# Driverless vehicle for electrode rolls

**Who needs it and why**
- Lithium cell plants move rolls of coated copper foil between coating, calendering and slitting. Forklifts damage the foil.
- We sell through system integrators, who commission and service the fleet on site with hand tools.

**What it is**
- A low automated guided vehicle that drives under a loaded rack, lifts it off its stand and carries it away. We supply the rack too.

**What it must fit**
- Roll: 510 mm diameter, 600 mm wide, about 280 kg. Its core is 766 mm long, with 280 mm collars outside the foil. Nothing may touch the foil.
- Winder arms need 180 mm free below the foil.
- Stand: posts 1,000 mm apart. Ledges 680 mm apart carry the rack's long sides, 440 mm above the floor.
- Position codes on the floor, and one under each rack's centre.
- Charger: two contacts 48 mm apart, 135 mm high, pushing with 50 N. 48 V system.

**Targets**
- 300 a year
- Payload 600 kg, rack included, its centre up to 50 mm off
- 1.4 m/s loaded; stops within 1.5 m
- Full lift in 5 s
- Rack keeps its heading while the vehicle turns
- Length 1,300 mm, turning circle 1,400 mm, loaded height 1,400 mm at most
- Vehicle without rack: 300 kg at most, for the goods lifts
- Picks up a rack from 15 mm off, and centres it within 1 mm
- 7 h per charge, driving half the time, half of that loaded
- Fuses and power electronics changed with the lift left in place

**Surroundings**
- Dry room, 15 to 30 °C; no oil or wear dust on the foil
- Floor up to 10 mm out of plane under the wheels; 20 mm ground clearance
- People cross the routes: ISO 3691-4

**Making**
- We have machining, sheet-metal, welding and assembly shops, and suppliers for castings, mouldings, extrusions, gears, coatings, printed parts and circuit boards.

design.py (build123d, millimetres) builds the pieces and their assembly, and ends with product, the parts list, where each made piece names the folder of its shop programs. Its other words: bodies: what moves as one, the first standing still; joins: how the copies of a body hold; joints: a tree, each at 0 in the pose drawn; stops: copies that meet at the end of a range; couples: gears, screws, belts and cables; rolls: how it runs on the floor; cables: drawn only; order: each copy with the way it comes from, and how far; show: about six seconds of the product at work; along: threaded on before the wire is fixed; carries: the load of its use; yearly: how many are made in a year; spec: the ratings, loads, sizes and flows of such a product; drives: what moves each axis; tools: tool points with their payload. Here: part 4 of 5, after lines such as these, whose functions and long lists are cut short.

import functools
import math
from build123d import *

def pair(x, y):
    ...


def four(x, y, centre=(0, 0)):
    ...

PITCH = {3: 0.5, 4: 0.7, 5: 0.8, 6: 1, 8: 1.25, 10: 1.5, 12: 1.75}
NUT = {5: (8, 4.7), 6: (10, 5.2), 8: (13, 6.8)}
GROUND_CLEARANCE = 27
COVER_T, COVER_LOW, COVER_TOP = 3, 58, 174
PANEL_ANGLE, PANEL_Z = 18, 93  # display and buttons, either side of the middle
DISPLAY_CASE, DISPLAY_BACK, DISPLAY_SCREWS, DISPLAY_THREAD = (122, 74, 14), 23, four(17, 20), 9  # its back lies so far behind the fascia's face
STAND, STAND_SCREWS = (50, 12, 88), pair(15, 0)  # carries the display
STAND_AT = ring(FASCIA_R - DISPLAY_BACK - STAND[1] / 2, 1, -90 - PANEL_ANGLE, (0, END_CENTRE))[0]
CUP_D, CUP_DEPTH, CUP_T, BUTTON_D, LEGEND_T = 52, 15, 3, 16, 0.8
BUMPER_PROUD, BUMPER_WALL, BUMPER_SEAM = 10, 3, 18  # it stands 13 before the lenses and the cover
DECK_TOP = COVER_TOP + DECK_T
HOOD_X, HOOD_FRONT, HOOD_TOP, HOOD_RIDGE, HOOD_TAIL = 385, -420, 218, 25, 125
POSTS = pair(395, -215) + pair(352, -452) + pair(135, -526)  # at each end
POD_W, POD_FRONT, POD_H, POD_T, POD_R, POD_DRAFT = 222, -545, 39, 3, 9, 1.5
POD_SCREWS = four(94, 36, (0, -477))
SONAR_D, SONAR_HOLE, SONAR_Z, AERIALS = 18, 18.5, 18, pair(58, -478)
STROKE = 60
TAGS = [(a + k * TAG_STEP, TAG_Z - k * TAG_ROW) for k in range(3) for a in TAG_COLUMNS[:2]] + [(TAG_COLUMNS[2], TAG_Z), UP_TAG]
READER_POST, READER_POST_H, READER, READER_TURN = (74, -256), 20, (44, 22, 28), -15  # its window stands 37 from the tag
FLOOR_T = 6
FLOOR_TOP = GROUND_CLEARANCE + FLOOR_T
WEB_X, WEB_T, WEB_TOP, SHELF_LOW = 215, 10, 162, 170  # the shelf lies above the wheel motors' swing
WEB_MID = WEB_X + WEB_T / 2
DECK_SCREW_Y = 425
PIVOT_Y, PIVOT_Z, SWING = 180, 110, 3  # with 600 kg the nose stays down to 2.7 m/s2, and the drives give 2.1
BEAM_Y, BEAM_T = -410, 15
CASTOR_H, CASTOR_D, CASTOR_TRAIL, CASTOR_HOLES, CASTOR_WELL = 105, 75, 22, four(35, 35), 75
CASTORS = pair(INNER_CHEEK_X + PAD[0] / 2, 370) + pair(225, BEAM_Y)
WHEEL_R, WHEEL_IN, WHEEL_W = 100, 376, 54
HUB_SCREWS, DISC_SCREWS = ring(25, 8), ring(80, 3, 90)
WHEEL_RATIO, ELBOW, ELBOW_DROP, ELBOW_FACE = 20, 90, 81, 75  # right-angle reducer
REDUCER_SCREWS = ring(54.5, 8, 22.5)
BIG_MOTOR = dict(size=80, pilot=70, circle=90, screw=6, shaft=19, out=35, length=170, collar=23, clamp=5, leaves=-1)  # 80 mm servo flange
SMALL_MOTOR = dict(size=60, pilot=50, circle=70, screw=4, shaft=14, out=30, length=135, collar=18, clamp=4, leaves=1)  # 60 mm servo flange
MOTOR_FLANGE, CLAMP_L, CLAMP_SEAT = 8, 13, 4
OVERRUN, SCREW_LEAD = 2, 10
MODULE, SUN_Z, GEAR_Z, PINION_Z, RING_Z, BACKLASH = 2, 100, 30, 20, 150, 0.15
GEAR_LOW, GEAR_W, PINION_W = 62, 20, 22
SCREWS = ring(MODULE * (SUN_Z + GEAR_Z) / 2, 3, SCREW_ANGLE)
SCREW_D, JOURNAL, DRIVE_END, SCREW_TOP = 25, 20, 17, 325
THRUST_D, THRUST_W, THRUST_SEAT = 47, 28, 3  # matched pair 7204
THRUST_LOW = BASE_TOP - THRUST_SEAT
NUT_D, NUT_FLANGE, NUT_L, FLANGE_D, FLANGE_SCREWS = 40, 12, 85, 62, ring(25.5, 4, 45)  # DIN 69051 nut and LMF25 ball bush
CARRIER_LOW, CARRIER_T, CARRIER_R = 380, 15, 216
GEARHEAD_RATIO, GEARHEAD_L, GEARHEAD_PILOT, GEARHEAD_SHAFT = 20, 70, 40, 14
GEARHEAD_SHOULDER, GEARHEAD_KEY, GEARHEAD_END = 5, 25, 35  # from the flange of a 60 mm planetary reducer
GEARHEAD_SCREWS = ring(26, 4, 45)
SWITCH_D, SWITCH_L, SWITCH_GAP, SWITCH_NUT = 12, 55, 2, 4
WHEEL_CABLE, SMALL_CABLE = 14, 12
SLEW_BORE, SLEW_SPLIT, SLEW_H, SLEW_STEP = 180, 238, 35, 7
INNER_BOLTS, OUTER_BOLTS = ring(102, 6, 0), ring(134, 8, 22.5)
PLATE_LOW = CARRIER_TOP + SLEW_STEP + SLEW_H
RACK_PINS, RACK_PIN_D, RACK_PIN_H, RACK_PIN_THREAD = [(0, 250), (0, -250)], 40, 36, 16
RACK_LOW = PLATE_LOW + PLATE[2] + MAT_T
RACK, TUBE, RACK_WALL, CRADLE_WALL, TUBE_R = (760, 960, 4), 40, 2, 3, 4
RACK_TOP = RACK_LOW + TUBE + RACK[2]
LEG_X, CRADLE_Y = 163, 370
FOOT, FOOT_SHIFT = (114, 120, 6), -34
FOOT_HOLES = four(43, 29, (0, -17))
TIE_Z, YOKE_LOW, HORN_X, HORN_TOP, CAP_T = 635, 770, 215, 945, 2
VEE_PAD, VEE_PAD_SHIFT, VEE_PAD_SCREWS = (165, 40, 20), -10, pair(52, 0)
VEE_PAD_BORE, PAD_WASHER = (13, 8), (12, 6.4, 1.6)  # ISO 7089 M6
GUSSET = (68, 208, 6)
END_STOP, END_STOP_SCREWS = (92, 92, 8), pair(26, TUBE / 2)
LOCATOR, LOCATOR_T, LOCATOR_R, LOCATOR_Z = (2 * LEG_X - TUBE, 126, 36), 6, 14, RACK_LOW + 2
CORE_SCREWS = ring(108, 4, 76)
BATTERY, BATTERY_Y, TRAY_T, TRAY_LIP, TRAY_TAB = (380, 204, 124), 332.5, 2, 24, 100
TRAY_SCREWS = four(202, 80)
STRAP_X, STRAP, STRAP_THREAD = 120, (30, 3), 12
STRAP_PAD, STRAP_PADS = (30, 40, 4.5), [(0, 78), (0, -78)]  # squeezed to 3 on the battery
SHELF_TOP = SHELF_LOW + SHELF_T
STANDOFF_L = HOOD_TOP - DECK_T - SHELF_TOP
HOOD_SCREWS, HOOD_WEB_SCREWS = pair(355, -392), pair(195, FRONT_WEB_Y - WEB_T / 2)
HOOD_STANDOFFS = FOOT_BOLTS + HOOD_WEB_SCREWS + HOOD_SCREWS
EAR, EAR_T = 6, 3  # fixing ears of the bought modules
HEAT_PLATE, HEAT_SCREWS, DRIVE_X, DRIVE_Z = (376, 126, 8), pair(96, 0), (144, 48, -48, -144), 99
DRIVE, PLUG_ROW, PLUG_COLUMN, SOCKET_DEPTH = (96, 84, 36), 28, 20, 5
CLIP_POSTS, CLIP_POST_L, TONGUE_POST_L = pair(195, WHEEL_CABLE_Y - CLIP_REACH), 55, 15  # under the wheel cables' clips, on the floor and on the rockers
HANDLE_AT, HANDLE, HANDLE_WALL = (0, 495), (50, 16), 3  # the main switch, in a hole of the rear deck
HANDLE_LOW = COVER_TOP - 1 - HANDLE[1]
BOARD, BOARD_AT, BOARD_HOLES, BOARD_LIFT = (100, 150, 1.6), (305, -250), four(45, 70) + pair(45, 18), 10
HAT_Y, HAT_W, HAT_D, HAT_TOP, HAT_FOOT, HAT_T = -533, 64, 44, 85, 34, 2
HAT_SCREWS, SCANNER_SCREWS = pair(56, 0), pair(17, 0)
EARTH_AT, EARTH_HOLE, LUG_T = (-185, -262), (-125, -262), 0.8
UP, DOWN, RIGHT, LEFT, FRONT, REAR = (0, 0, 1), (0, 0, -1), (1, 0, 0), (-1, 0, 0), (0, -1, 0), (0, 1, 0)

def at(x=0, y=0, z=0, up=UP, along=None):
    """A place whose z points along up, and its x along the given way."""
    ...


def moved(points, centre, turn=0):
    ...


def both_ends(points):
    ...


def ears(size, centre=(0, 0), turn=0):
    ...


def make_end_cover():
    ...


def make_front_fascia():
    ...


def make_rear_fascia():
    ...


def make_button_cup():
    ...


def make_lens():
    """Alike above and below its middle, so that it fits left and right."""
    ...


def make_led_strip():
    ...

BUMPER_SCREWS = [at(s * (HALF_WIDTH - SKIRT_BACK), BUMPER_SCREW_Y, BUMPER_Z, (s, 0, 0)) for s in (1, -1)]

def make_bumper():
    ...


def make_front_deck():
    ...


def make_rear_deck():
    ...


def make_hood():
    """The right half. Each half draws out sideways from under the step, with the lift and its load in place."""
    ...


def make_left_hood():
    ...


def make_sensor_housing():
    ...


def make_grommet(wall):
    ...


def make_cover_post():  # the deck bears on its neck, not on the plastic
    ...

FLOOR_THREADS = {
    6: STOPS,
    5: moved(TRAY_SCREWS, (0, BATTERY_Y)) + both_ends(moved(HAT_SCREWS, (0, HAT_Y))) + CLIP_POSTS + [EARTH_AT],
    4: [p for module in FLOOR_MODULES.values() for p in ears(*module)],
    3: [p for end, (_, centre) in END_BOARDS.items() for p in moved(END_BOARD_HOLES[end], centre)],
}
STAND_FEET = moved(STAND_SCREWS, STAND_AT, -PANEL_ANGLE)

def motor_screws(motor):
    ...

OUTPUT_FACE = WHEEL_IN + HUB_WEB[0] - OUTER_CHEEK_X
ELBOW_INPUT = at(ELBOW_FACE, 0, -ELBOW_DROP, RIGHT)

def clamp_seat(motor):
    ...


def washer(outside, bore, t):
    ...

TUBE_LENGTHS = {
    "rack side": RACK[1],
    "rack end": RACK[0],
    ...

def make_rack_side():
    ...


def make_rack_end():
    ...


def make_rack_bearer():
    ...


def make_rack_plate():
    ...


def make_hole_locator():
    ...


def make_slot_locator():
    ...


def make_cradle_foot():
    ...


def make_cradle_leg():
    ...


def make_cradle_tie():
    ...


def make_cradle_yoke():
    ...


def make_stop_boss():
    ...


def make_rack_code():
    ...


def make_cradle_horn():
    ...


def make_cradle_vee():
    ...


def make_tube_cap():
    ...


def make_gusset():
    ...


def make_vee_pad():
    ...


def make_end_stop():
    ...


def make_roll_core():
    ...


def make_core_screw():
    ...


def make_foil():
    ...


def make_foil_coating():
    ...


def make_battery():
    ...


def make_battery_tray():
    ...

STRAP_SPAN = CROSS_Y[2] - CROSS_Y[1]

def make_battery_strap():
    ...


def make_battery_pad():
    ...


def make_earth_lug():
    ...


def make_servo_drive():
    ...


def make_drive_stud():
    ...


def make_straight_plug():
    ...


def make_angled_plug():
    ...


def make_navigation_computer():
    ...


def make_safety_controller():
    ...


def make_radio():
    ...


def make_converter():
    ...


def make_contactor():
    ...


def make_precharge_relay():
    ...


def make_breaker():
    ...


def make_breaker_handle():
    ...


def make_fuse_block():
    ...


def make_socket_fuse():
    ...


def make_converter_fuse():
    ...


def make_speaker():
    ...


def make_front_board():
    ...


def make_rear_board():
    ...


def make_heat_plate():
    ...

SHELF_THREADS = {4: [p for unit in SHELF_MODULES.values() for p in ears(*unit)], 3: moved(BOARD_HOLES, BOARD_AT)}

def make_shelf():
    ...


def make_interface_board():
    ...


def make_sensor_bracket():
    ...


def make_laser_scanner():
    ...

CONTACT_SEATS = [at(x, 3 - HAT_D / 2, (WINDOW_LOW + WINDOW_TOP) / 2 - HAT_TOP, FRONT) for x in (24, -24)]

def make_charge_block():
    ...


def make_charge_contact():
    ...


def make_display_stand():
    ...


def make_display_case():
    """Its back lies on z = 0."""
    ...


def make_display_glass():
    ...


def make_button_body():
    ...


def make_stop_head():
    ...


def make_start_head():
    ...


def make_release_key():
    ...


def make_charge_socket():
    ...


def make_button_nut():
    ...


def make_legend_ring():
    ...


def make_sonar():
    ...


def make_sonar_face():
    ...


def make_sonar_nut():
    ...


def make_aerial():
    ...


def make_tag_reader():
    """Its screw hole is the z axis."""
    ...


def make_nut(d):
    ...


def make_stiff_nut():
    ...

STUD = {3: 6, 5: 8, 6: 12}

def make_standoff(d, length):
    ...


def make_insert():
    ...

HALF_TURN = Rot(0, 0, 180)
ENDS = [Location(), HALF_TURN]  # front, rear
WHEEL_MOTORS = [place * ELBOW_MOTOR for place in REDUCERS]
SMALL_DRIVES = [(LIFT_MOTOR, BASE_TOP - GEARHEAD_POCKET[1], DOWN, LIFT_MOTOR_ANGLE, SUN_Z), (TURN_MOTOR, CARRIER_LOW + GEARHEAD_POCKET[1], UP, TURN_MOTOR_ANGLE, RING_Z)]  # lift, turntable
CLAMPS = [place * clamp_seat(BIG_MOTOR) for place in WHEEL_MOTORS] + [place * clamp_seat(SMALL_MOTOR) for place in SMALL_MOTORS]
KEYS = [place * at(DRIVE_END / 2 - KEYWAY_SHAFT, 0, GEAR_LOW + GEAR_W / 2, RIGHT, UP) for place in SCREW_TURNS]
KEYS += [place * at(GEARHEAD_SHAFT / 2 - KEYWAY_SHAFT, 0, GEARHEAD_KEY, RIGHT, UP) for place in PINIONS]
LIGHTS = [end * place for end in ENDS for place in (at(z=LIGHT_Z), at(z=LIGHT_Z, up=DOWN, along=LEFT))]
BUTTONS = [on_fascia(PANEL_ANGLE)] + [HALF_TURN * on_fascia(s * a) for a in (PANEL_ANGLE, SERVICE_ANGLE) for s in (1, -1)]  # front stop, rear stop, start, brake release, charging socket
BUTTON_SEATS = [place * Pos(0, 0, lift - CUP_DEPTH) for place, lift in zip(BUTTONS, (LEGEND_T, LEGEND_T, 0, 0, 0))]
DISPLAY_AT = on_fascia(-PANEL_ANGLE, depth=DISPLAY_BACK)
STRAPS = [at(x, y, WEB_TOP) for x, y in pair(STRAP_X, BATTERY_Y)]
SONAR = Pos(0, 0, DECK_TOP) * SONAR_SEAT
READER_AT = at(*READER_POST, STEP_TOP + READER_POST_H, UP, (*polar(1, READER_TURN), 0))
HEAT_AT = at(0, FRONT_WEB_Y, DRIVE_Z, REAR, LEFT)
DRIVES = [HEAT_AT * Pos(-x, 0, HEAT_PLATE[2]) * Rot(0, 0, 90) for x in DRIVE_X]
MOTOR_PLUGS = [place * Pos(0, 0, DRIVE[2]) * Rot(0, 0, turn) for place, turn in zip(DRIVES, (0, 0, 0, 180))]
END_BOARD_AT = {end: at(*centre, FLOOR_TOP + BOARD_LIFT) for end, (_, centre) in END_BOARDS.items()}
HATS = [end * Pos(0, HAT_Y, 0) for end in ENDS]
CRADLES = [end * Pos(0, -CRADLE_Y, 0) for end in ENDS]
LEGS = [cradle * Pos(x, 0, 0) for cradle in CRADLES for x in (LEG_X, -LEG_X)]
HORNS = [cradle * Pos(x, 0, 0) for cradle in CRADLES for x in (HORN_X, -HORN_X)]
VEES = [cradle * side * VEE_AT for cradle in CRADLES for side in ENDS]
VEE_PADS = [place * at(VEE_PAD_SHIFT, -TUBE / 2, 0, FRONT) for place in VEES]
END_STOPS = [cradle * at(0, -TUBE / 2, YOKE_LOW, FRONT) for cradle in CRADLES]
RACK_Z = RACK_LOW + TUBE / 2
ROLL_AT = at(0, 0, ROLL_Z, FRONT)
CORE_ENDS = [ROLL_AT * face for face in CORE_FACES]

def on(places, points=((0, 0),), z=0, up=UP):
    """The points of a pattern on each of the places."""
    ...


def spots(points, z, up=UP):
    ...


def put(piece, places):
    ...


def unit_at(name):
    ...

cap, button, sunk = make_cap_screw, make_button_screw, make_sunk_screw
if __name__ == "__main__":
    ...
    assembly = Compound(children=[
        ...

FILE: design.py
        READER_AT * make_tag_reader(),  # Tag reader-1
        READER_AT * Pos(0, 0, READER[2]) * button(5, 35),  # Reader screw-1
        *put(make_cover_post(), spots(both_ends(POSTS), FLOOR_TOP)),  # Cover post
        *put(sunk(6, 20), spots(both_ends(POSTS), GROUND_CLEARANCE, DOWN)),  # Post screw
        *put(make_end_cover(), ENDS),  # End cover
        make_front_fascia(),  # Front fascia-1
        HALF_TURN * make_rear_fascia(),  # Rear fascia-1
        *put(make_lens(), LIGHTS),  # Lens
        *put(make_led_strip(), LIGHTS),  # LED strip
        *put(make_bumper(), on(ENDS, z=GROUND_CLEARANCE)),  # Bumper
        *put(button(4, 6), on([end * place for end in ENDS for place in BUMPER_SCREWS], z=BUMPER_WALL)),  # Bumper screw
        at(z=COVER_TOP) * make_front_deck(),  # Front deck-1
        HALF_TURN * at(z=COVER_TOP) * make_rear_deck(),  # Rear deck-1
        *put(button(6, 12), spots(both_ends(POSTS) + pair(WEB_MID, DECK_SCREW_Y), DECK_TOP)),  # Deck screw
        make_hood(),  # Hood-1
        make_left_hood(),  # Left hood-1
        *put(button(6, 12), spots(HOOD_WEB_SCREWS + HOOD_SCREWS, HOOD_TOP)),  # Hood screw
        *put(make_standoff(6, STANDOFF_L), spots(HOOD_STANDOFFS, SHELF_TOP)),  # Hood standoff
        *put(make_nut(6), spots(HOOD_SCREWS, SHELF_LOW, DOWN)),  # Standoff nut
        at(z=DECK_TOP) * make_sensor_housing(),  # Sensor housing-1
        *put(make_insert(), spots(POD_SCREWS, DECK_TOP, DOWN)),  # Insert
        *put(button(4, 8), spots(POD_SCREWS, COVER_TOP, DOWN)),  # Sensor housing screw
        SONAR * make_sonar(),  # Sonar-1
        SONAR * make_sonar_face(),  # Sonar face-1
        SONAR * at(z=-POD_T, up=DOWN) * make_sonar_nut(),  # Sonar nut-1
        *put(make_aerial(), spots(AERIALS, DECK_TOP)),  # Aerial
        at(*STAND_AT, FLOOR_TOP) * Rot(0, 0, -PANEL_ANGLE) * make_display_stand(),  # Display stand-1
        *put(sunk(6, 20), spots(STAND_FEET, GROUND_CLEARANCE, DOWN)),  # Stand screw
        DISPLAY_AT * make_display_case(),  # Display case-1
        DISPLAY_AT * make_display_glass(),  # Display glass-1
        *put(cap(4, 20), on([DISPLAY_AT], DISPLAY_SCREWS, -STAND[1], DOWN)),  # Display screw
        *put(make_button_cup(), BUTTONS),  # Button cup
        *put(make_legend_ring(), on(BUTTONS[:2], z=-CUP_DEPTH)),  # Legend ring
        *put(make_button_body(), BUTTON_SEATS[:2]),  # Stop button body
        *put(make_stop_head(), BUTTON_SEATS[:2]),  # Stop button head
        BUTTON_SEATS[2] * make_button_body(),  # Start button body-1
        BUTTON_SEATS[2] * make_start_head(),  # Start button head-1
        BUTTON_SEATS[3] * make_button_body(),  # Release switch body-1
        BUTTON_SEATS[3] * make_release_key(),  # Release switch key-1
        BUTTON_SEATS[4] * make_charge_socket(),  # Charge socket-1
        *put(make_button_nut(), on(BUTTONS, z=-CUP_DEPTH - CUP_T, up=DOWN)),  # Button nut
        *put(make_sensor_bracket(), on(HATS, z=FLOOR_TOP)),  # Sensor bracket
        *put(cap(5, 8), on(HATS, HAT_SCREWS, FLOOR_TOP + HAT_T)),  # Sensor bracket screw
        *put(cap(4, 8), on(HATS, SCANNER_SCREWS, HAT_TOP - HAT_T, DOWN)),  # Scanner screw
        HATS[0] * Pos(0, 0, HAT_TOP) * make_laser_scanner(),  # Laser scanner-1
        HATS[1] * Pos(0, 0, HAT_TOP) * make_charge_block(),  # Charge block-1
        *put(make_charge_contact(), [HATS[1] * Pos(0, 0, HAT_TOP) * seat for seat in CONTACT_SEATS]),  # Charge contact
        at(0, BATTERY_Y, FLOOR_TOP) * make_battery_tray(),  # Battery tray-1
        *put(cap(5, 8), spots(moved(TRAY_SCREWS, (0, BATTERY_Y)), FLOOR_TOP + TRAY_T)),  # Tray screw
        at(0, BATTERY_Y, FLOOR_TOP + TRAY_T) * make_battery(),  # Battery-1
        *put(make_battery_strap(), STRAPS),  # Battery strap
        *put(make_battery_pad(), on(STRAPS, STRAP_PADS)),  # Battery pad
        *put(cap(5, 12), spots(four(STRAP_X, STRAP_SPAN / 2, (0, BATTERY_Y)), WEB_TOP + STRAP[1])),  # Strap screw
        HEAT_AT * make_heat_plate(),  # Heat plate-1
        *put(cap(6, 16), on([HEAT_AT], HEAT_SCREWS, -WEB_T, DOWN)),  # Heat plate screw
        *put(make_servo_drive(), DRIVES),  # Servo drive
        *put(cap(4, 10), on(DRIVES, ears(DRIVE)[:1], EAR_T)),  # Drive screw
        *put(make_drive_stud(), on(DRIVES, ears(DRIVE)[1:])),  # Drive stud
        *put(make_angled_plug(), MOTOR_PLUGS[::3]),  # Angled plug
        *put(make_straight_plug(), MOTOR_PLUGS[1:3]),  # Straight plug
        *put(make_contactor(), [unit_at("Main contactor"), unit_at("Charge contactor")]),  # Contactor
        unit_at("Breaker") * make_breaker(),  # Breaker-1
        at(*HANDLE_AT, HANDLE_LOW) * make_breaker_handle(),  # Breaker handle-1
        unit_at("Precharge relay") * make_precharge_relay(),  # Precharge relay-1
        unit_at("Fuse block") * make_fuse_block(),  # Fuse block-1
        unit_at("Converter fuse") * make_converter_fuse(),  # Converter fuse-1
        unit_at("Socket fuse") * make_socket_fuse(),  # Socket fuse-1
        unit_at("Speaker") * make_speaker(),  # Speaker-1
        END_BOARD_AT["front"] * make_front_board(),  # Front board-1
        END_BOARD_AT["rear"] * make_rear_board(),  # Rear board-1
        *put(cap(4, 8), spots(FLOOR_THREADS[4], FLOOR_TOP + EAR_T)),  # Floor unit screw
        at(*EARTH_AT, FLOOR_TOP) * make_earth_lug(),  # Earth lug-1
        at(*EARTH_AT, FLOOR_TOP + LUG_T) * cap(5, 6),  # Earth screw-1
        at(*EARTH_HOLE, GROUND_CLEARANCE) * make_grommet(FLOOR_T),  # Floor grommet-1
        at(z=SHELF_LOW) * make_shelf(),  # Shelf-1
        unit_at("Navigation computer") * make_navigation_computer(),  # Navigation computer-1
        unit_at("Safety controller") * make_safety_controller(),  # Safety controller-1
        unit_at("Radio") * make_radio(),  # Radio-1
        unit_at("Converter") * make_converter(),  # Converter-1
        *put(cap(4, 8), spots(SHELF_THREADS[4], SHELF_TOP + EAR_T)),  # Shelf unit screw
        at(*BOARD_AT, SHELF_TOP + BOARD_LIFT) * make_interface_board(),  # Interface board-1
        *put(make_standoff(3, BOARD_LIFT), spots(SHELF_THREADS[3], SHELF_TOP) + spots(FLOOR_THREADS[3], FLOOR_TOP)),  # Board standoff
        *put(cap(3, 6), on(spots(SHELF_THREADS[3], SHELF_TOP) + spots(FLOOR_THREADS[3], FLOOR_TOP), z=BOARD_LIFT + BOARD[2])),  # Board screw
        *put(make_rack_side(), [end * at((RACK[0] - TUBE) / 2, 0, RACK_Z, UP, REAR) for end in ENDS]),  # Rack side
        *put(make_rack_end(), [end * at(0, (TUBE - RACK[1]) / 2, RACK_Z) for end in ENDS]),  # Rack end
        *put(make_rack_bearer(), [end * at(LEG_X, 0, RACK_Z, UP, REAR) for end in ENDS]),  # Rack bearer
        at(*RACK_PINS[1], LOCATOR_Z) * make_hole_locator(),  # Hole locator-1
        at(*RACK_PINS[0], LOCATOR_Z) * make_slot_locator(),  # Slot locator-1
        at(z=RACK_LOW + TUBE) * make_rack_plate(),  # Rack plate-1
        at(z=RACK_LOW + TUBE) * make_rack_code(),  # Rack code-1
        *put(make_cradle_foot(), on(LEGS, z=RACK_TOP)),  # Cradle foot
        *put(cap(8, 20), on(LEGS, FOOT_HOLES, RACK_TOP + FOOT[2])),  # Cradle bolt
        *put(make_stiff_nut(), on(LEGS, FOOT_HOLES, RACK_LOW + TUBE, DOWN)),  # Cradle nut
        *put(make_cradle_leg(), [leg * at(0, 0, YOKE_LOW - TUBE_LENGTHS["leg"] / 2, FRONT, UP) for leg in LEGS]),  # Cradle leg
        *put(make_gusset(), [leg * at(GUSSET[2] / 2, -TUBE / 2, RACK_TOP + FOOT[2], LEFT, FRONT) for leg in LEGS]),  # Gusset
        *put(make_cradle_tie(), on(CRADLES, z=TIE_Z)),  # Cradle tie
        *put(make_cradle_yoke(), on(CRADLES, z=YOKE_LOW + TUBE / 2)),  # Cradle yoke
        *put(make_cradle_horn(), [horn * at(0, 0, (YOKE_LOW + HORN_TOP) / 2, FRONT, UP) for horn in HORNS]),  # Cradle horn
        *put(make_tube_cap(), on(HORNS, z=YOKE_LOW) + on(HORNS, z=HORN_TOP - CAP_T)),  # Tube cap
        *put(make_cradle_vee(), VEES),  # Cradle vee
        *put(make_nut(6), on(VEE_PADS, VEE_PAD_SCREWS, -CRADLE_WALL, DOWN)),  # Pad nut
        *put(make_vee_pad(), VEE_PADS),  # Vee pad
        *put(washer(*PAD_WASHER), on(VEE_PADS, VEE_PAD_SCREWS, VEE_PAD[2] - VEE_PAD_BORE[1])),  # Pad washer
        *put(cap(6, 25), on(VEE_PADS, VEE_PAD_SCREWS, VEE_PAD[2] - VEE_PAD_BORE[1] + PAD_WASHER[2])),  # Pad screw
        *put(make_end_stop(), END_STOPS),  # End stop
        *put(make_stop_boss(), on(END_STOPS, END_STOP_SCREWS)),  # Stop boss
        *put(button(8, 20), on(END_STOPS, END_STOP_SCREWS, END_STOP[2])),  # End stop bolt
        ROLL_AT * make_roll_core(),  # Roll core-1
        ROLL_AT * make_foil(),  # Foil-1
        ROLL_AT * make_foil_coating(),  # Foil coating-1
        *put(make_core_screw(), on(CORE_ENDS, CORE_SCREWS, -11)),  # Core screw
    ])


# ---------------------------------------------------------------- product


def c(name, *numbers):
    """The names of a piece's copies: all of them up to one number, or from one number to another."""
    first, last = numbers if len(numbers) == 2 else (1, *numbers)
    return [f"{name}-{k}" for k in range(first, last + 1)]


def nth(name, k, each=1):
    """The k-th set of copies, each so many."""
    return c(name, (k - 1) * each + 1, k * each)


def made(names, material, finish):
    return {name: {"folder": name.lower().replace(" ", "_"), "material": material, "finish": finish} for name in names}


def bought(name, material, finish, grams, threads=(), **more):
    return {"bought": name, "material": material, "finish": finish, "grams": grams, **({"threads": list(threads)} if threads else {}), **more}


def thread(d, start, end, male=False, pitch=None):
    return {"male": male, "d": d, "pitch": pitch or PITCH[d], "from": list(start), "to": list(end)}


def tapped(points, d, depth, place=Location()):
    return [thread(d, (place * Pos(x, y, 0)).position, (place * Pos(x, y, -depth)).position) for x, y in points]


def standoff(d, length):
    return bought(f"male-female hexagon standoff M{d} x {length} + {STUD[d]}", "stainless steel 303", "stainless steel", round(d * d * length / 55 + 0.3, 1),
                  [thread(d, (0, 0, -STUD[d]), (0, 0, 0), True), *tapped([(0, 0)], d, 2.4 * d, at(z=length))])


STEEL, STRONG, SHEET, ALLOY = "mild steel S235", "structural steel S355", "steel DC01", "aluminium 6061-T6"
FRAME_GREY, BLACK, RACK_GREY = "#2e2e31 paint", "#17161a paint", "#b4b7b8 paint"
WHEEL_MOTOR = "servo motor 48 V 750 W 3000 rpm, 2.39 N m, 80 flange, with 24 V brake and 17 bit encoder"
SMALL_SERVO = "servo motor 48 V 400 W 3000 rpm, 1.27 N m, 60 flange, with 24 V brake and absolute encoder"
WHEEL_REDUCER = "right-angle planetary reducer 90, 20:1, flange output, 4 kN radial"
GEARHEAD = "planetary reducer 60, 20:1, shaft 14 x 35, reinforced output bearings, 2 kN radial"
CASTOR = "twin-wheel AGV swivel castor 75, polyurethane, plate 90 x 90, 300 kg"
BALL_SCREW = "ball screw and nut 25 x 10, thread 195 long, 29 kN"
THRUST = "angular contact ball bearings 7204 2RS, matched pair 20 x 47 x 28"
SLEWING = "four-point slewing ring 180 x 304, sealed, 150 outside teeth of module 2"
STOP_BUTTON = "latching emergency stop switch, 16 mm bush, 30 mm mushroom, two NC contacts"
START_BUTTON = "push button 16 mm, lit, 24 V, 2 NO"
RELEASE_SWITCH = "key switch 16 mm, 24 V 3 A, 1 NO and 2 NC"
SERVO_DRIVE = "servo drive 48 V 20 A, 50 A peak, CAN, with safe torque off, limit and release inputs, brake output and motor plug"
BREAKER = "DC circuit breaker 60 V 63 A, with terminal covers and a lockable main switch on an extension shaft"
DISPLAY = "touch display 4.3 inch for rear mounting, 24 V 3 W"
SONAR_NAME = "ultrasonic sensor M18, 24 V 1 W"
CHARGER = "charging contact block, 2 poles, 60 V 50 A"
ROLL = "anode foil roll 510 x 600 on its 6 inch core"
BUTTON_THREAD = [thread(BUTTON_D, (0, 0, -10), (0, 0, 0), True, 1)]
# Screws in turning parts and in the suspension are set with medium thread-locker.
SCREW_SIZES = {
    "ISO4762 M3x6": ["Board screw"],
    "ISO4762 M4x8": ["Scanner screw", "Floor unit screw", "Shelf unit screw"],
    "ISO4762 M4x10": ["Lid screw", "Drive screw"],
    "ISO4762 M4x12": ["Camera screw", "Small clamp screw"],
    "ISO4762 M4x16": ["Small motor screw"],
    "ISO4762 M4x20": ["Display screw"],
    "ISO4762 M5x6": ["Earth screw"],
    "ISO4762 M5x8": ["Sensor bracket screw", "Tray screw"],
    "ISO4762 M5x12": ["Keeper screw", "End screw", "Bush screw", "Switch bracket screw", "Strap screw", "Clip screw"],
    "ISO4762 M5x16": ["Wheel clamp screw", "Gearhead screw"],
    "ISO4762 M5x20": ["Axle screw"],
    "ISO4762 M5x50": ["Cable clamp screw"],
    "ISO4762 M6x10": ["Home target", "Lift target"],
    "ISO4762 M6x16": ["Foot bolt", "Heat plate screw"],
    "ISO4762 M6x20": ["Reducer screw", "Wheel motor screw", "Tube screw"],
    "ISO4762 M6x25": ["Hub screw", "Nut screw", "Housing screw", "Pad screw"],
    "ISO4762 M6x55": ["Plinth bolt"],
    "ISO4762 M8x16": ["Castor screw"],
    "ISO4762 M8x20": ["Stop screw", "Cradle bolt"],
    "ISO4762 M8x25": ["Plate bolt"],
    "ISO4762 M8x40": ["Ring bolt"],
    "ISO4762 M10x30": ["Guide screw"],
    "ISO4762 M10x35": ["Base bolt"],
    "ISO7380 M4x6": ["Bumper screw"],
    "ISO7380 M4x8": ["Sensor housing screw"],
    "ISO7380 M4x10": ["Drum screw", "Step screw"],
    "ISO7380 M5x35": ["Reader screw"],
    "ISO7380 M6x12": ["Deck screw", "Hood screw"],
    "ISO7380 M8x20": ["End stop bolt"],
    "ISO10642 M3x10": ["Disc screw"],
    "ISO10642 M6x20": ["Post screw", "Stand screw"],
    "ISO10642 M10x25": ["Rack pin screw"],
    "ISO4026 M5x6": ["Sleeve screw"],
    "ISO4032 M5": ["Reader nut"],
    "ISO4032 M6": ["Standoff nut"],
    "ISO7040 M8": ["Cradle nut"],
    "ISO7089 M5": ["Cable clamp washer"],
    "ISO7089 M6": ["Pad washer"],
    "ISO2338 8x32": ["Base dowel"],
    "INSERT M4x8": ["Insert"],
}
BLACK_SCREWS = ["Cradle bolt", "End stop bolt", "Pad screw", "Pad washer", "Drum screw", "Deck screw", "Hood screw", "Disc screw", "Reader screw", "Bumper screw", "Plinth bolt"]

pieces = {
    **made(["Floor plate", "Long web", "Cross web", "Front web", "Pivot lug", "Outrigger", "Outer cheek", "Inner cheek", "Beam", "Castor pad", "Pivot boss"], STRONG, FRAME_GREY),
    **made(["Lift rail", "Skirt"], STEEL, FRAME_GREY),
    **made(["Pivot pin"], "steel C45", "bright steel"),
    **made(["Keeper", "End washer", "Stop washer", "Stop sleeve", "Axle spacer", "Pinion spacer", "Switch bracket", "Sensor bracket", "Battery tray", "Battery strap"], STEEL, "zinc steel"),
    **made(["Wheel hub", "Lift base", "Carrier", "Bearing housing", "Nut tube", "Guide tube", "Sun axle", "Cover post", "Step post", "Display stand", "Heat plate", "Shelf"], ALLOY, "aluminium"),
    **made(["Tread"], "TPU", "#2b2b2e plastic"),  # polyurethane 92 Shore A, bonded to the primed hub
    **made(["Wheel disc"], ALLOY, "#303033 paint"),
    **made(["Screw gear", "Pinion", "Sun gear"], "alloy steel 42CrMo4", "blackened steel"),
    **made(["Guide post"], "hardened shaft steel", "bright steel"),
    **made(["Lift plate"], ALLOY, RACK_GREY),
    **made(["Lift mat"], "rubber NBR", "black rubber"),
    **made(["Rack pin"], "stainless steel 303", "stainless steel"),
    **made(["Nut shim"], "stainless steel 304", "stainless steel"),
    **made(["Drum", "Collar", "Front step wall", "Rear step wall", "Front step lid", "Rear step lid", "Front deck", "Rear deck", "Hood", "Left hood"], SHEET, BLACK),
    **made(["Lid lug"], STEEL, BLACK),
    **made(["Step plinth"], ALLOY, BLACK),
    **made(["End cover"], "ABS", "#ee5a14 paint"),
    **made(["Front fascia", "Rear fascia", "Sensor housing", "Button cup"], "ABS", "#26252a plastic"),
    **made(["Lens"], "PC", "#55ff6e plastic"),
    **made(["Interface board", "Front board", "Rear board"], "FR4", "green"),
    **made(["Rack side", "Rack end", "Rack bearer", "Rack plate", "Cradle foot", "Cradle leg", "Gusset",
          "Cradle tie", "Cradle yoke", "Cradle horn", "Tube cap", "Cradle vee", "Stop boss"], STEEL, RACK_GREY),
    **made(["Hole locator", "Slot locator", "End stop"], STRONG, RACK_GREY),
    **made(["Vee pad", "Cable clamp"], "acetal (POM)", "black plastic"),
    **{name: {"bought": size, **({"finish": "blackened steel"} if name in BLACK_SCREWS else {})} for size, names in SCREW_SIZES.items() for name in names},
    "Bump stop": bought("polyurethane bump stop 30 x 10, 90 Shore A, stud M6 x 6", "polyurethane rubber", "black rubber", 16, [thread(6, (0, 0, -FLOOR_T), (0, 0, 0), True)]),
    "Diamond dowel": bought("diamond locating pin 8 m6 x 32", "hardened steel", "ground steel", 11),
    "Pivot bush": bought("flanged composite bush 20 x 23 x 21.5, flange 30", "mild steel strip with sintered bronze and PTFE lining", "tin-plated steel", 20),
    "Castor plate": bought(CASTOR, "zinc steel", "zinc steel", 520),
    "Castor fork": bought(CASTOR, "zinc steel", "zinc steel", 600),
    "Castor wheels": bought(CASTOR, "polyurethane on steel", "#8a2a20 plastic", 640),
    "Wheel reducer case": bought(WHEEL_REDUCER, "aluminium", "aluminium", 3600, tapped(REDUCER_SCREWS, 6, 10) + tapped(motor_screws(BIG_MOTOR), 6, 16, ELBOW_INPUT)),
    "Wheel reducer output": bought(WHEEL_REDUCER, "steel", "bright steel", 1400, tapped(HUB_SCREWS, 6, 14, at(z=OUTPUT_FACE))),
    "Wheel reducer input": bought(WHEEL_REDUCER, "steel", "bright steel", 400, tapped([(0, 0)], 5, 12, clamp_seat(BIG_MOTOR) * Pos(0, 0, -CLAMP_SEAT - 1))),
    "Wheel motor stator": bought(WHEEL_MOTOR, "aluminium", "black paint", 2300),
    "Wheel motor rotor": bought(WHEEL_MOTOR, "steel", "bright steel", 1000),
    "Wheel motor encoder": bought(WHEEL_MOTOR, "PA6-GF30", "dark red plastic", 120),
    "Gearhead case": bought(GEARHEAD, "steel", "aluminium", 750, tapped(GEARHEAD_SCREWS, 5, 12) + tapped(motor_screws(SMALL_MOTOR), 4, 10, at(z=-GEARHEAD_L, up=DOWN))),
    "Gearhead output": bought(GEARHEAD, "steel", "bright steel", 260, tapped([(0, 0)], 5, 12, at(z=GEARHEAD_END))),
    "Gearhead input": bought(GEARHEAD, "steel", "bright steel", 130, tapped([(0, 0)], 4, 8, clamp_seat(SMALL_MOTOR) * Pos(0, 0, -CLAMP_SEAT - 1))),
    "Small motor stator": bought(SMALL_SERVO, "aluminium", "black paint", 1150),
    "Small motor rotor": bought(SMALL_SERVO, "steel", "bright steel", 450),
    "Small motor encoder": bought(SMALL_SERVO, "PA6-GF30", "dark red plastic", 80),
    "Thrust bearing outer": bought(THRUST, "bearing steel", "ground steel", 140),
    "Thrust bearing inner": bought(THRUST, "bearing steel", "ground steel", 80),
    "Sun bearing outer": bought("ball bearing 6012 2RS, 60 x 95 x 18", "bearing steel", "ground steel", 260),
    "Sun bearing inner": bought("ball bearing 6012 2RS, 60 x 95 x 18", "bearing steel", "ground steel", 160),
    "Ball screw": bought(BALL_SCREW, "bearing steel", "bright steel", 860, [
        thread(SCREW_D, (0, 0, THRUST_LOW + THRUST_W), (0, 0, SCREW_TOP), True, SCREW_LEAD), thread(JOURNAL, (0, 0, GEAR_LOW + GEAR_W), (0, 0, THRUST_LOW + 1), True, 1),
        *tapped([(0, 0)], 5, 12, at(z=GEAR_LOW + 0.5, up=DOWN))]),
    "Ball nut": bought(BALL_SCREW, "bearing steel", "grey steel", 572, [thread(SCREW_D, (0, 0, -NUT_FLANGE), (0, 0, NUT_L - NUT_FLANGE), pitch=SCREW_LEAD)]),
    "Lock nut": bought("bearing lock nut KM4, M20 x 1, self-locking", "steel", "bright steel", 19, [thread(JOURNAL, (0, 0, -6), (0, 0, 0), pitch=1)]),
    "Key": bought("parallel key DIN6885 A 5 x 5 x 16, steel C45", "steel C45", "bright steel", 2.9),
    "Ball bush": bought("linear ball bush 25 x 40 x 59, flanged, 980 N", "bearing steel", "ground steel", 340),
    "Proximity switch": bought("inductive proximity switch M12, 24 V, 4 mm", "stainless steel", "stainless steel", 30, [thread(SWITCH_D, (0, 0, -SWITCH_L), (0, 0, 0), True, 1)]),
    "Switch nut": bought("hex lock nut M12x1, 17 across flats, 4 high", "stainless steel", "stainless steel", 4.3, [thread(SWITCH_D, (0, 0, 0), (0, 0, SWITCH_NUT), pitch=1)]),
    "Code camera": bought("code reading camera with ring light, 24 V 5 W", "aluminium", "dark blue paint", 190),
    "Slewing ring inner": bought(SLEWING, "steel", "grey steel", 5000),
    "Slewing ring outer": bought(SLEWING, "steel", "grey steel", 6300, tapped(OUTER_BOLTS, 8, 20, at(z=SLEW_H))),
    "Sight glass": bought("toughened glass disc 110 x 3", "glass", "clear", 71),
    "Grommet": bought("slit rubber grommet for a 10 mm hole, 10 x 4.5, 2 mm panel", "rubber", "black rubber", 0.6),
    "Floor grommet": bought("rubber grommet for a 10 mm hole, 10 x 4.5, 6 mm panel", "rubber", "black rubber", 0.9),
    "Earth lug": bought("crimp ring terminal M5, bare, 4 mm2", "copper", "tin-plated steel", 1.6),
    "Pad nut": bought("hexagon weld nut M6", "steel", "bright steel", 2.6, [thread(6, (0, 0, 0), (0, 0, NUT[6][1]))]),
    "Rack code": bought("self-adhesive code label 60 x 60", "PET", "white plastic", 1.5),
    "Battery pad": bought("self-adhesive foam pad 30 x 40 x 4.5", "foam", "black", 0.8),
    "Code tag": bought("self-adhesive code tag 24 x 22", "PET", "white plastic", 0.4),
    "Red tag": bought("self-adhesive reflective code tag 18 x 20, red", "PET", "#ff2438 plastic", 0.3),
    "Wiper": bought("self-adhesive felt wiper strip 10 x 7, cut to length", "felt", "black", 25),
    "Reader post": standoff(5, READER_POST_H),
    "Hood standoff": standoff(6, STANDOFF_L),
    "Board standoff": standoff(3, BOARD_LIFT),
    "Clip post": standoff(5, CLIP_POST_L),
    "Tongue post": standoff(5, TONGUE_POST_L),
    "Wheel cable clip": bought(f"rubber-lined steel P-clip {WHEEL_CABLE}, 12 wide, for M5", "steel", "zinc steel", 9),
    "Turn cable clip": bought(f"rubber-lined steel P-clip {SMALL_CABLE}, 12 wide, for M5", "steel", "zinc steel", 8),
    "Drive stud": bought("shoulder screw 5 x 3.2, thread M4 x 6", "stainless steel 303", "stainless steel", 2.5, [thread(4, (0, 0, -6), (0, 0, 0), True)]),
    "Tag reader": bought("miniature code reader, wide angle, reads from 25 to 60 mm, 24 V 2 W", "aluminium", "black paint", 45),
    "LED strip": bought("self-adhesive LED strip, green, 24 V 3 W, with lead and two-pin plug", "silicone", "#55ff6e plastic", 10),
    "Bumper": bought("self-adhesive safety switching edge 25 x 27, made to length, with end caps, end resistor, two-core lead and plug", "rubber EPDM", "#3a393d plastic", 560),
    "Sonar": bought(SONAR_NAME, "stainless steel", "stainless steel", 45, [thread(SONAR_D, (0, 0, -40), (0, 0, 0), True, 1)]),
    "Sonar face": bought(SONAR_NAME, "epoxy", "black plastic", 1),
    "Sonar nut": bought("round lock nut M18x1", "stainless steel", "stainless steel", 7, [thread(SONAR_D, (0, 0, 0), (0, 0, 4), pitch=1)]),
    "Aerial": bought("self-adhesive Wi-Fi puck aerial", "ABS", "black plastic", 25),
    "Display case": bought(DISPLAY, "aluminium", "black paint", 190, tapped(DISPLAY_SCREWS, 4, DISPLAY_THREAD, at(up=DOWN))),
    "Display glass": bought(DISPLAY, "glass", "#6f8fc8 plastic", 15),
    "Legend ring": bought("yellow legend ring 42 for a 16 mm stop button", "PC", "#b8962a plastic", 1),
    "Stop button body": bought(STOP_BUTTON, "pa6", "black plastic", 10, BUTTON_THREAD),
    "Stop button head": bought(STOP_BUTTON, "pa6", "red plastic", 6),
    "Start button body": bought(START_BUTTON, "pa6", "black plastic", 10, BUTTON_THREAD),
    "Start button head": bought(START_BUTTON, "pa6", "green plastic", 1),
    "Release switch body": bought(RELEASE_SWITCH, "pa6", "black plastic", 14, BUTTON_THREAD),
    "Release switch key": bought(RELEASE_SWITCH, "brass", "nickel", 5),
    "Charge socket": bought("T-coded panel socket, 16 mm bush, four shrouded contacts, 63 V 12 A", "pa6", "black plastic", 12, BUTTON_THREAD),
    "Button nut": bought("round lock nut M16x1", "pa6", "grey plastic", 1.5, [thread(BUTTON_D, (0, 0, 0), (0, 0, 4), pitch=1)]),
    "Laser scanner": bought("laser obstacle scanner 50 x 50 x 70, with warning and stop fields, 24 V 4 W", "PC", "#0c0b10 plastic", 130, tapped(SCANNER_SCREWS, 4, 8, at(up=DOWN))),
    "Charge block": bought(CHARGER, "PA6-GF30", "black plastic", 260, tapped(SCANNER_SCREWS, 4, 8, at(up=DOWN))),
    "Charge contact": bought(CHARGER, "copper", "nickel", 36),
    "Battery": bought("LiFePO4 battery pack 48 V 40 Ah, 100 A peak, with BMS protection, wake input, thermistor and fuse", "steel", "#1d4f8f paint", 22000),
    "Servo drive": bought(SERVO_DRIVE, "aluminium", "dark grey paint", 420),
    "Angled plug": bought(SERVO_DRIVE, "PA6-GF30", "black plastic", 35),
    "Straight plug": bought(SERVO_DRIVE, "PA6-GF30", "black plastic", 35),
    "Contactor": bought("DC contactor 60 V 100 A, with mirror contact and terminal covers, coil 24 V 4 W", "PA6-GF30", "black plastic", 300),
    "Precharge relay": bought("precharge relay 60 V 10 A with 10 ohm 50 W resistor, coil 24 V 1 W", "PA6-GF30", "black plastic", 80),
    "Breaker": bought(BREAKER, "PA6-GF30", "light grey plastic", 260),
    "Breaker handle": bought(BREAKER, "PA6-GF30", "red plastic", 20),
    "Fuse block": bought("rear-terminal DC fuse block 58 V 100 A, with return bar, cover and four 30 A blade fuses", "PA6-GF30", "black plastic", 130),
    "Converter fuse": bought("fuse holder with cover and 10 A 58 V DC blade fuse", "PA6-GF30", "black plastic", 35),
    "Socket fuse": bought("fuse holder with cover and 7.5 A 58 V DC blade fuse", "PA6-GF30", "black plastic", 28),
    "Speaker": bought("voice alarm speaker 24 V 5 W", "ABS", "black plastic", 90),
    "Navigation computer": bought("fanless navigation computer with motion controller and inertial sensor, 24 V 25 W", "aluminium", "aluminium", 1150),
    "Safety controller": bought("two-channel safety controller, 24 V 5 W", "PC", "yellow plastic", 280),
    "Radio": bought("industrial Wi-Fi client, 24 V 4 W", "aluminium", "dark blue paint", 150),
    "Converter": bought("DC-DC converter 48 V to 24 V, 10 A, 240 W", "aluminium", "aluminium", 450),
    "Roll core": bought(ROLL, "aluminium", "#29272c paint", 40000, prop=True),
    "Core screw": bought(ROLL, "stainless steel", "stainless steel", 13, prop=True),
    "Foil": bought(ROLL, "copper", "#7c2015 paint", 236000, prop=True),
    "Foil coating": bought(ROLL, "graphite", "#59575b paint", 3500, prop=True),
}

SIDES = ("right", "left")
CASTOR_ON = ["right rocker", "left rocker", "beam", "beam"]


def castor(k):
    return nth("Castor plate", k) + nth("Castor fork", k) + nth("Castor wheels", k)


def motor(kind, k):
    return [f"{kind} motor {part}-{k}" for part in ("stator", "rotor", "encoder")]


def gear_end(k):
    return nth("Key", k) + nth("End washer", k) + nth("End screw", k)


def small_drive(k):
    """The parts of the lift's or the turntable's drive that stand still."""
    return [f"Gearhead case-{k}", f"Small motor stator-{k}", f"Small motor encoder-{k}", *nth("Gearhead screw", k, 4), *nth("Small motor screw", k, 4)]


RACK_FRAME = c("Rack side", 2) + c("Rack end", 2) + c("Rack bearer", 2) + ["Hole locator-1", "Slot locator-1", "Rack plate-1"]
CRADLE_COUNTS = {"Cradle foot": 4, "Cradle bolt": 16, "Cradle nut": 16, "Cradle leg": 4, "Gusset": 4, "Cradle tie": 2, "Cradle yoke": 2, "Cradle horn": 4, "Tube cap": 8, "Cradle vee": 4,
                 "Pad nut": 8, "Vee pad": 4, "Pad washer": 8, "Pad screw": 8, "End stop": 2, "End stop bolt": 4, "Stop boss": 4}
LOAD = ["Roll core-1", "Foil-1", "Foil coating-1", *c("Core screw", 8)]

# The rack and its roll are loose, and go with the plate that they rest on
bodies = {
    "frame": ["Floor plate-1"],
    "beam": ["Beam-1", "Pivot boss-3", "Pivot bush-3", "Pivot bush-6", *c("Castor pad", 3, 4), *c("Castor plate", 3, 4), *c("Castor screw", 9, 16)],
    "carrier": ["Carrier-1", *c("Nut tube", 3), *c("Guide tube", 3), *c("Tube screw", 24), *c("Ball nut", 3), *c("Nut shim", 6), *c("Nut screw", 12), *c("Ball bush", 3), *c("Bush screw", 12), *small_drive(2),
                "Proximity switch-3", *c("Switch nut", 5, 6), "Code camera-2", *c("Camera screw", 3, 4), "Slewing ring inner-1",
                *c("Ring bolt", 6), "Drum-1", *c("Drum screw", 6), *c("Code tag", len(TAGS)), "Red tag-1", "Wiper-1", "Lift target-1",
                *c("Cable clamp", 3, 4), *c("Cable clamp washer", 3, 4), *c("Cable clamp screw", 3, 4), "Turn cable clip-1", "Clip screw-5"],
    "turntable": ["Lift plate-1", "Slewing ring outer-1", *c("Plate bolt", 8), "Home target-1", "Lift mat-1", "Sight glass-1", *c("Rack pin", 2), *c("Rack pin screw", 2),
                  *RACK_FRAME, "Rack code-1", *[copy for name, count in CRADLE_COUNTS.items() for copy in c(name, count)], *LOAD],
    "sun": ["Sun gear-1", "Sun bearing outer-1"],
}
joints = [
    {"name": "lift", "type": "slide", "on": "frame", "moves": "carrier", "at": [0, 0, CARRIER_LOW], "axis": UP, "range": [-STROKE - OVERRUN, OVERRUN]},
    {"name": "turntable", "type": "hinge", "on": "carrier", "moves": "turntable", "at": [0, 0, PLATE_LOW], "axis": UP, "range": [-180, 180]},
    {"name": "sun", "type": "hinge", "on": "frame", "moves": "sun", "at": [0, 0, GEAR_LOW], "axis": UP},
    {"name": "beam", "type": "hinge", "on": "frame", "moves": "beam", "at": [0, BEAM_Y, PIVOT_Z], "axis": REAR, "range": [-SWING, SWING], "holds_by": "load"},  # only the floor moves beam and rockers
]
stops = [
    {"joint": "lift", "at": OVERRUN, "between": ["Guide tube-1", "Stop washer-1"]},
    {"joint": "lift", "at": -STROKE - OVERRUN, "between": ["Ball bush-1", "Stop sleeve-1"]},
    {"joint": "beam", "at": SWING, "between": ["Beam-1", "Bump stop-5"]},
    {"joint": "beam", "at": -SWING, "between": ["Beam-1", "Bump stop-6"]},
]
couples = []
for k, side in enumerate(SIDES, 1):
    rocker, wheel, rotor, x = f"{side} rocker", f"{side} wheel", f"{side} rotor", 3 - 2 * k
    bodies[rocker] = [f"{name}-{k}" for name in ("Outer cheek", "Inner cheek", "Pivot boss", "Pivot bush", "Castor pad", "Castor plate", "Wheel reducer case", "Wheel motor stator", "Wheel motor encoder")]
    bodies[rocker] += [f"Pivot bush-{k + 3}", f"Tongue post-{k}", f"Wheel cable clip-{k + 2}", f"Clip screw-{k + 2}", *nth("Castor screw", k, 4), *nth("Reducer screw", k, 8), *nth("Wheel motor screw", k, 4)]
    bodies[wheel] = [f"{name}-{k}" for name in ("Wheel hub", "Tread", "Wheel disc", "Wheel reducer output")] + nth("Hub screw", k, 8) + nth("Disc screw", k, 3)
    bodies[rotor] = [f"Wheel motor rotor-{k}", f"Wheel reducer input-{k}", f"Wheel clamp screw-{k}"]
    joints += [
        {"name": rocker, "type": "hinge", "on": "frame", "moves": rocker, "at": [x * CASTORS[0][0], PIVOT_Y, PIVOT_Z], "axis": RIGHT, "range": [-SWING, SWING], "holds_by": "load"},
        {"name": wheel, "type": "hinge", "on": rocker, "moves": wheel, "at": [x * (WHEEL_IN + WHEEL_W / 2), 0, WHEEL_R], "axis": RIGHT},
        {"name": rotor, "type": "hinge", "on": rocker, "moves": rotor, "at": list(WHEEL_MOTORS[k - 1].position), "axis": (0, x, 0)},
    ]
    stops += [{"joint": rocker, "at": SWING, "between": [f"Wheel reducer case-{k}", f"Bump stop-{k}"]}, {"joint": rocker, "at": -SWING, "between": [f"Inner cheek-{k}", f"Bump stop-{k + 2}"]}]
    couples += [{"follows": rotor, "drive": wheel, "ratio": WHEEL_RATIO, "between": [f"Wheel reducer input-{k}", f"Wheel reducer output-{k}"], "unit": True}]
for k, (x, y) in enumerate(CASTORS, 1):
    bodies[f"swivel {k}"], bodies[f"castor {k}"] = nth("Castor fork", k), nth("Castor wheels", k)
    joints += [
        {"name": f"swivel {k}", "type": "hinge", "on": CASTOR_ON[k - 1], "moves": f"swivel {k}", "at": [x, y, CASTOR_H], "axis": UP},
        {"name": f"castor {k}", "type": "hinge", "on": f"swivel {k}", "moves": f"castor {k}", "at": [x, y + CASTOR_TRAIL, CASTOR_D / 2], "axis": RIGHT},
    ]
for k, (x, y) in enumerate(SCREWS, 1):
    bodies[f"screw {k}"] = [f"{name}-{k}" for name in ("Ball screw", "Thrust bearing inner", "Lock nut", "Screw gear")] + gear_end(k)
    joints += [{"name": f"screw {k}", "type": "hinge", "on": "frame", "moves": f"screw {k}", "at": [x, y, THRUST_LOW], "axis": UP}]
couples += [
    *[{"follows": f"screw {k}", "drive": "lift", "ratio": -360 / SCREW_LEAD, "between": [f"Ball screw-{k}", f"Ball nut-{k}"], "unit": True} for k in (1, 2, 3)],
    *[{"follows": "sun", "drive": f"screw {k}", "ratio": -GEAR_Z / SUN_Z, "between": ["Sun gear-1", f"Screw gear-{k}"]} for k in (1, 2, 3)],
]
for k, (name, base, driver, gear) in enumerate((("lift", "frame", "sun", "Sun gear-1"), ("turn", "carrier", "turntable", "Slewing ring outer-1")), 1):
    centre, z, _, _, big = SMALL_DRIVES[k - 1]
    bodies[f"{name} pinion"] = [f"Pinion-{k}", f"Pinion spacer-{k}", f"Gearhead output-{k}", *gear_end(k + 3)]
    bodies[f"{name} rotor"] = [f"Small motor rotor-{k}", f"Gearhead input-{k}", f"Small clamp screw-{k}"]
    joints += [{"name": f"{name} {part}", "type": "hinge", "on": base, "moves": f"{name} {part}", "at": [*centre, z], "axis": UP} for part in ("pinion", "rotor")]
    couples += [
        {"follows": f"{name} pinion", "drive": driver, "ratio": -big / PINION_Z, "between": [f"Pinion-{k}", gear]},
        {"follows": f"{name} rotor", "drive": f"{name} pinion", "ratio": GEARHEAD_RATIO, "between": [f"Gearhead input-{k}", f"Gearhead output-{k}"], "unit": True},
    ]


def joined(how, first, others):
    return [[first, other, how] for other in others]


def each(how, firsts, seconds):
    return [[a, b, how] for a, b in zip(firsts, seconds)]


def twice(copies):
    return [copy for copy in copies for _ in range(2)]


joins = [
    # MAG fillet welds
    *joined("weld", "Floor plate-1", c("Long web", 2) + c("Cross web", 3) + ["Front web-1"] + c("Pivot lug", 3) + c("Outrigger", 3) + c("Skirt", 2)),
    *[join for web in c("Long web", 2) for join in joined("weld", web, c("Cross web", 3) + ["Front web-1"])],
    *each("weld", c("Outrigger", 3), c("Long web", 2) + ["Front web-1"]),
    *each("weld", c("Outrigger", 3), c("Pivot lug", 3)),
    *each("weld", c("Lift rail", 2), c("Long web", 2)),  # 6 mm along the rail's whole underside, and 4 mm above and below each tab, from outside
    *[join for cheeks in (c("Outer cheek", 2), c("Inner cheek", 2)) for others in (c("Pivot boss", 2), c("Castor pad", 2)) for join in each("weld", cheeks, others)],
    *joined("weld", "Beam-1", ["Pivot boss-3", *c("Castor pad", 3, 4)]),
    *joined("weld", "Collar-1", ["Front step wall-1", *c("Lid lug", 4)]),
    *[join for end in c("Rack end", 2) for join in joined("weld", end, c("Rack side", 2) + c("Rack bearer", 2))],
    *[join for bearer in c("Rack bearer", 2) for join in joined("weld", bearer, ["Hole locator-1", "Slot locator-1"])],
    *joined("weld", "Rack plate-1", RACK_FRAME[:6]),
    *[join for others in (c("Cradle foot", 4), c("Gusset", 4), twice(c("Cradle tie", 2)), twice(c("Cradle yoke", 2))) for join in each("weld", c("Cradle leg", 4), others)],
    *each("weld", c("Gusset", 4), c("Cradle foot", 4)),
    *[join for others in (twice(c("Cradle yoke", 2)), c("Cradle vee", 4), c("Tube cap", 4), c("Tube cap", 5, 8)) for join in each("weld", c("Cradle horn", 4), others)],
    *each("weld", c("Cradle vee", 4), twice(c("Cradle yoke", 2))),
    *each("weld", c("Stop boss", 4), twice(c("Cradle yoke", 2))),
    *each("weld", c("Pad nut", 8), twice(c("Cradle vee", 4))),
    # fits, bonds and seats
    *each("press", c("Pivot bush", 6), 2 * c("Pivot boss", 3)),
    *each("press", ["Base dowel-1", "Diamond dowel-1"], c("Lift rail", 2)),
    *joined("press", "Sensor housing-1", c("Insert", 4)),  # knurled, and set with heat
    ["Sun bearing outer-1", "Sun gear-1", "press"],
    *each("overmould", c("Tread", 2), c("Wheel hub", 2)),
    *each("clamp", c("Wheel reducer input", 2) + c("Gearhead input", 2), c("Wheel motor rotor", 2) + c("Small motor rotor", 2)),
    *each("glue", ["Front fascia-1", "Rear fascia-1"], c("End cover", 2)),
    *each("glue", c("Button cup", 5), ["Front fascia-1"] + 4 * ["Rear fascia-1"]),
    *each("glue", c("Lens", 4) + c("LED strip", 4) + c("Bumper", 2), 2 * twice(c("Skirt", 2)) + c("Skirt", 2)),
    *joined("glue", "Drum-1", c("Code tag", len(TAGS)) + ["Red tag-1"]),
    *joined("glue", "Front deck-1", c("Aerial", 2)),
    *each("glue", c("Battery pad", 4), twice(c("Battery strap", 2))),
    ["Rack code-1", "Rack plate-1", "glue"],
    ["Wiper-1", "Drum-1", "glue"],
    *each("snap", ["Grommet-1", "Floor grommet-1"], ["Front step lid-1", "Floor plate-1"]),
    *joined("glue", "Lift plate-1", ["Lift mat-1", "Sight glass-1"]),
    *joined("rests", "Rack bearer-1", ["Lift mat-1"]),
    *joined("rests", "Rack bearer-2", ["Lift mat-1"]),
    *joined("rests", "Roll core-1", c("Vee pad", 4)),
]


def step(copies, way=None, travel=60):
    copies = [copies] if isinstance(copies, str) else list(copies)
    return {"put": copies, **({"from": list(way), "travel": travel} if way else {})}


def group(name, *steps):
    return {"group": name, "steps": list(steps)}


def out_of(place):
    """The way that a place's z points."""
    return [round(v, 6) for v in Plane(place).z_dir]


def one_by_one(copies, places, travel=30):
    return [step(copy, out_of(place), travel) for copy, place in zip(copies, places)]


def rocker_steps(k):
    out, inward = (RIGHT, LEFT) if k == 1 else (LEFT, RIGHT)
    return [
        group(f"wheel {k}", step(f"Wheel hub-{k}"), {"put": [f"Tread-{k}"], "in_place": "poured"}),
        group(f"rocker {k}", step(f"Pivot boss-{k}"), step(f"Outer cheek-{k}", out), step(f"Inner cheek-{k}", inward), step(f"Castor pad-{k}", DOWN),
              step(f"Pivot bush-{k}", out), step(f"Pivot bush-{k + 3}", inward), step(castor(k), DOWN), step(nth("Castor screw", k, 4), DOWN, 110),
              step([f"Wheel reducer {part}-{k}" for part in ("case", "input", "output")], inward), step(nth("Reducer screw", k, 8), out),
              step(motor("Wheel", k), FRONT), step(nth("Wheel motor screw", k, 4), FRONT, 180), step(f"Wheel clamp screw-{k}", out_of(CLAMPS[k - 1])),
              step(f"Tongue post-{k}", inward, 10), step(f"Wheel cable clip-{k + 2}", inward, 10), step(f"Clip screw-{k + 2}", inward, 20),
              step(f"@wheel {k}", out), step(nth("Hub screw", k, 8), out), step(f"Wheel disc-{k}", out), step(nth("Disc screw", k, 3), out)),
    ]


def small_drive_steps(k, back, ahead):
    return [
        group(f"small drive {k}", step([f"Gearhead {part}-{k}" for part in ("case", "input", "output")]), step(motor("Small", k), back), step(nth("Small motor screw", k, 4), back, 150),
              step(f"Small clamp screw-{k}", out_of(CLAMPS[k + 1])), step(f"Pinion spacer-{k}", ahead), step(f"Key-{k + 3}", out_of(KEYS[k + 2]), 10)),
        step(f"@small drive {k}", back), step(nth("Gearhead screw", k, 4), ahead),
    ]


def screw_steps(k):
    """Each ball screw enters its bearings alone, with its nut and tube on it."""
    target = [step("Lift target-1", REAR, 20)] if k == 3 else []
    return [group(f"ball screw {k}", step([f"Ball screw-{k}", f"Ball nut-{k}"]), step(f"Nut tube-{k}", UP, 90), step(nth("Nut screw", k, 4), DOWN), *target), step(f"@ball screw {k}", UP, 200)]


def vee_steps(j):
    """Each nut goes in at the nearer end of the tube."""
    along = Plane(VEES[j - 1]).x_dir
    return group(f"vee {j}", step(f"Cradle vee-{j}"), *[step(nut, [round(v, 6) for v in s * along], 70) for nut, s in zip(nth("Pad nut", j, 2), (1, -1))])


def cradle_steps(k):
    out = FRONT if k == 1 else REAR
    first, second = 2 * k - 1, 2 * k
    return [
        group(f"cradle {k}", step(f"Cradle yoke-{k}"), step(nth("Stop boss", k, 2), out), step(nth("Cradle horn", k, 2), out), step(nth("Tube cap", k, 2), DOWN),
              step(nth("Tube cap", k + 2, 2), UP), *[s for j in (first, second) for s in (vee_steps(j), step(f"@vee {j}", out))],
              step(nth("Cradle leg", k, 2), DOWN), step(f"Cradle tie-{k}", out), step(nth("Cradle foot", k, 2), DOWN), step(nth("Gusset", k, 2), out, 90),
              *[s for j in (first, second) for s in one_by_one([f"Vee pad-{j}", nth("Pad washer", j, 2), nth("Pad screw", j, 2)], 3 * [VEE_PADS[j - 1]])],
              step(f"End stop-{k}", out), step(nth("End stop bolt", k, 2), out)),
        step(f"@cradle {k}", UP), step(nth("Cradle bolt", k, 8), UP, 30), step(nth("Cradle nut", k, 8), DOWN),
    ]


def button_steps(k, unit):
    out = out_of(BUTTONS[k - 1])
    return [step(f"Button cup-{k}", out), *([step(f"Legend ring-{k}", out)] if k < 3 else []), step(unit, out), step(f"Button nut-{k}", [-v for v in out], 40)]


order = [
    # the welded frame; each rail is welded to its web on the bench, where the torch reaches its underside
    *[group(f"side {k}", step(f"Long web-{k}"), step(f"Lift rail-{k}", way)) for k, way in ((1, LEFT), (2, RIGHT))],
    step("Floor plate-1"), step("@side 1", UP), step("@side 2", UP), step(c("Cross web", 3) + ["Front web-1"], UP, 140),
    step(c("Outrigger", 3), UP), step(c("Pivot lug", 3), UP),
    step("Skirt-1", FRONT), step("Skirt-2", REAR),
    step(c("Bump stop", 6), UP), step("Floor grommet-1", UP, 15), step("Earth lug-1", UP), step("Earth screw-1", UP),
    # in service each drive is unplugged, loses its one screw to a key from above, and lifts out in front of the step
    group("drives", step("Heat plate-1"), step(c("Drive stud", 4), REAR),
          *[step([f"Servo drive-{k}", plug], UP, 120) for k, plug in enumerate(("Angled plug-1", "Straight plug-1", "Straight plug-2", "Angled plug-2"), 1)], step(c("Drive screw", 4), REAR)),
    step("@drives", UP, 140), step(c("Heat plate screw", 2), FRONT, 30),
    step(c("Clip post", 2), UP), step(c("Wheel cable clip", 2), UP), step(c("Clip screw", 2), UP),
    # suspension
    *rocker_steps(1), step("@rocker 1", UP, 200), *rocker_steps(2), step("@rocker 2", UP, 200),
    group("beam", step("Pivot boss-3"), step("Beam-1", FRONT, 90), step(c("Castor pad", 3, 4), DOWN), step("Pivot bush-3", FRONT), step("Pivot bush-6", REAR),
          step(castor(3), DOWN), step(castor(4), DOWN), step(c("Castor screw", 9, 16), DOWN, 110)), step("@beam", UP, 200),
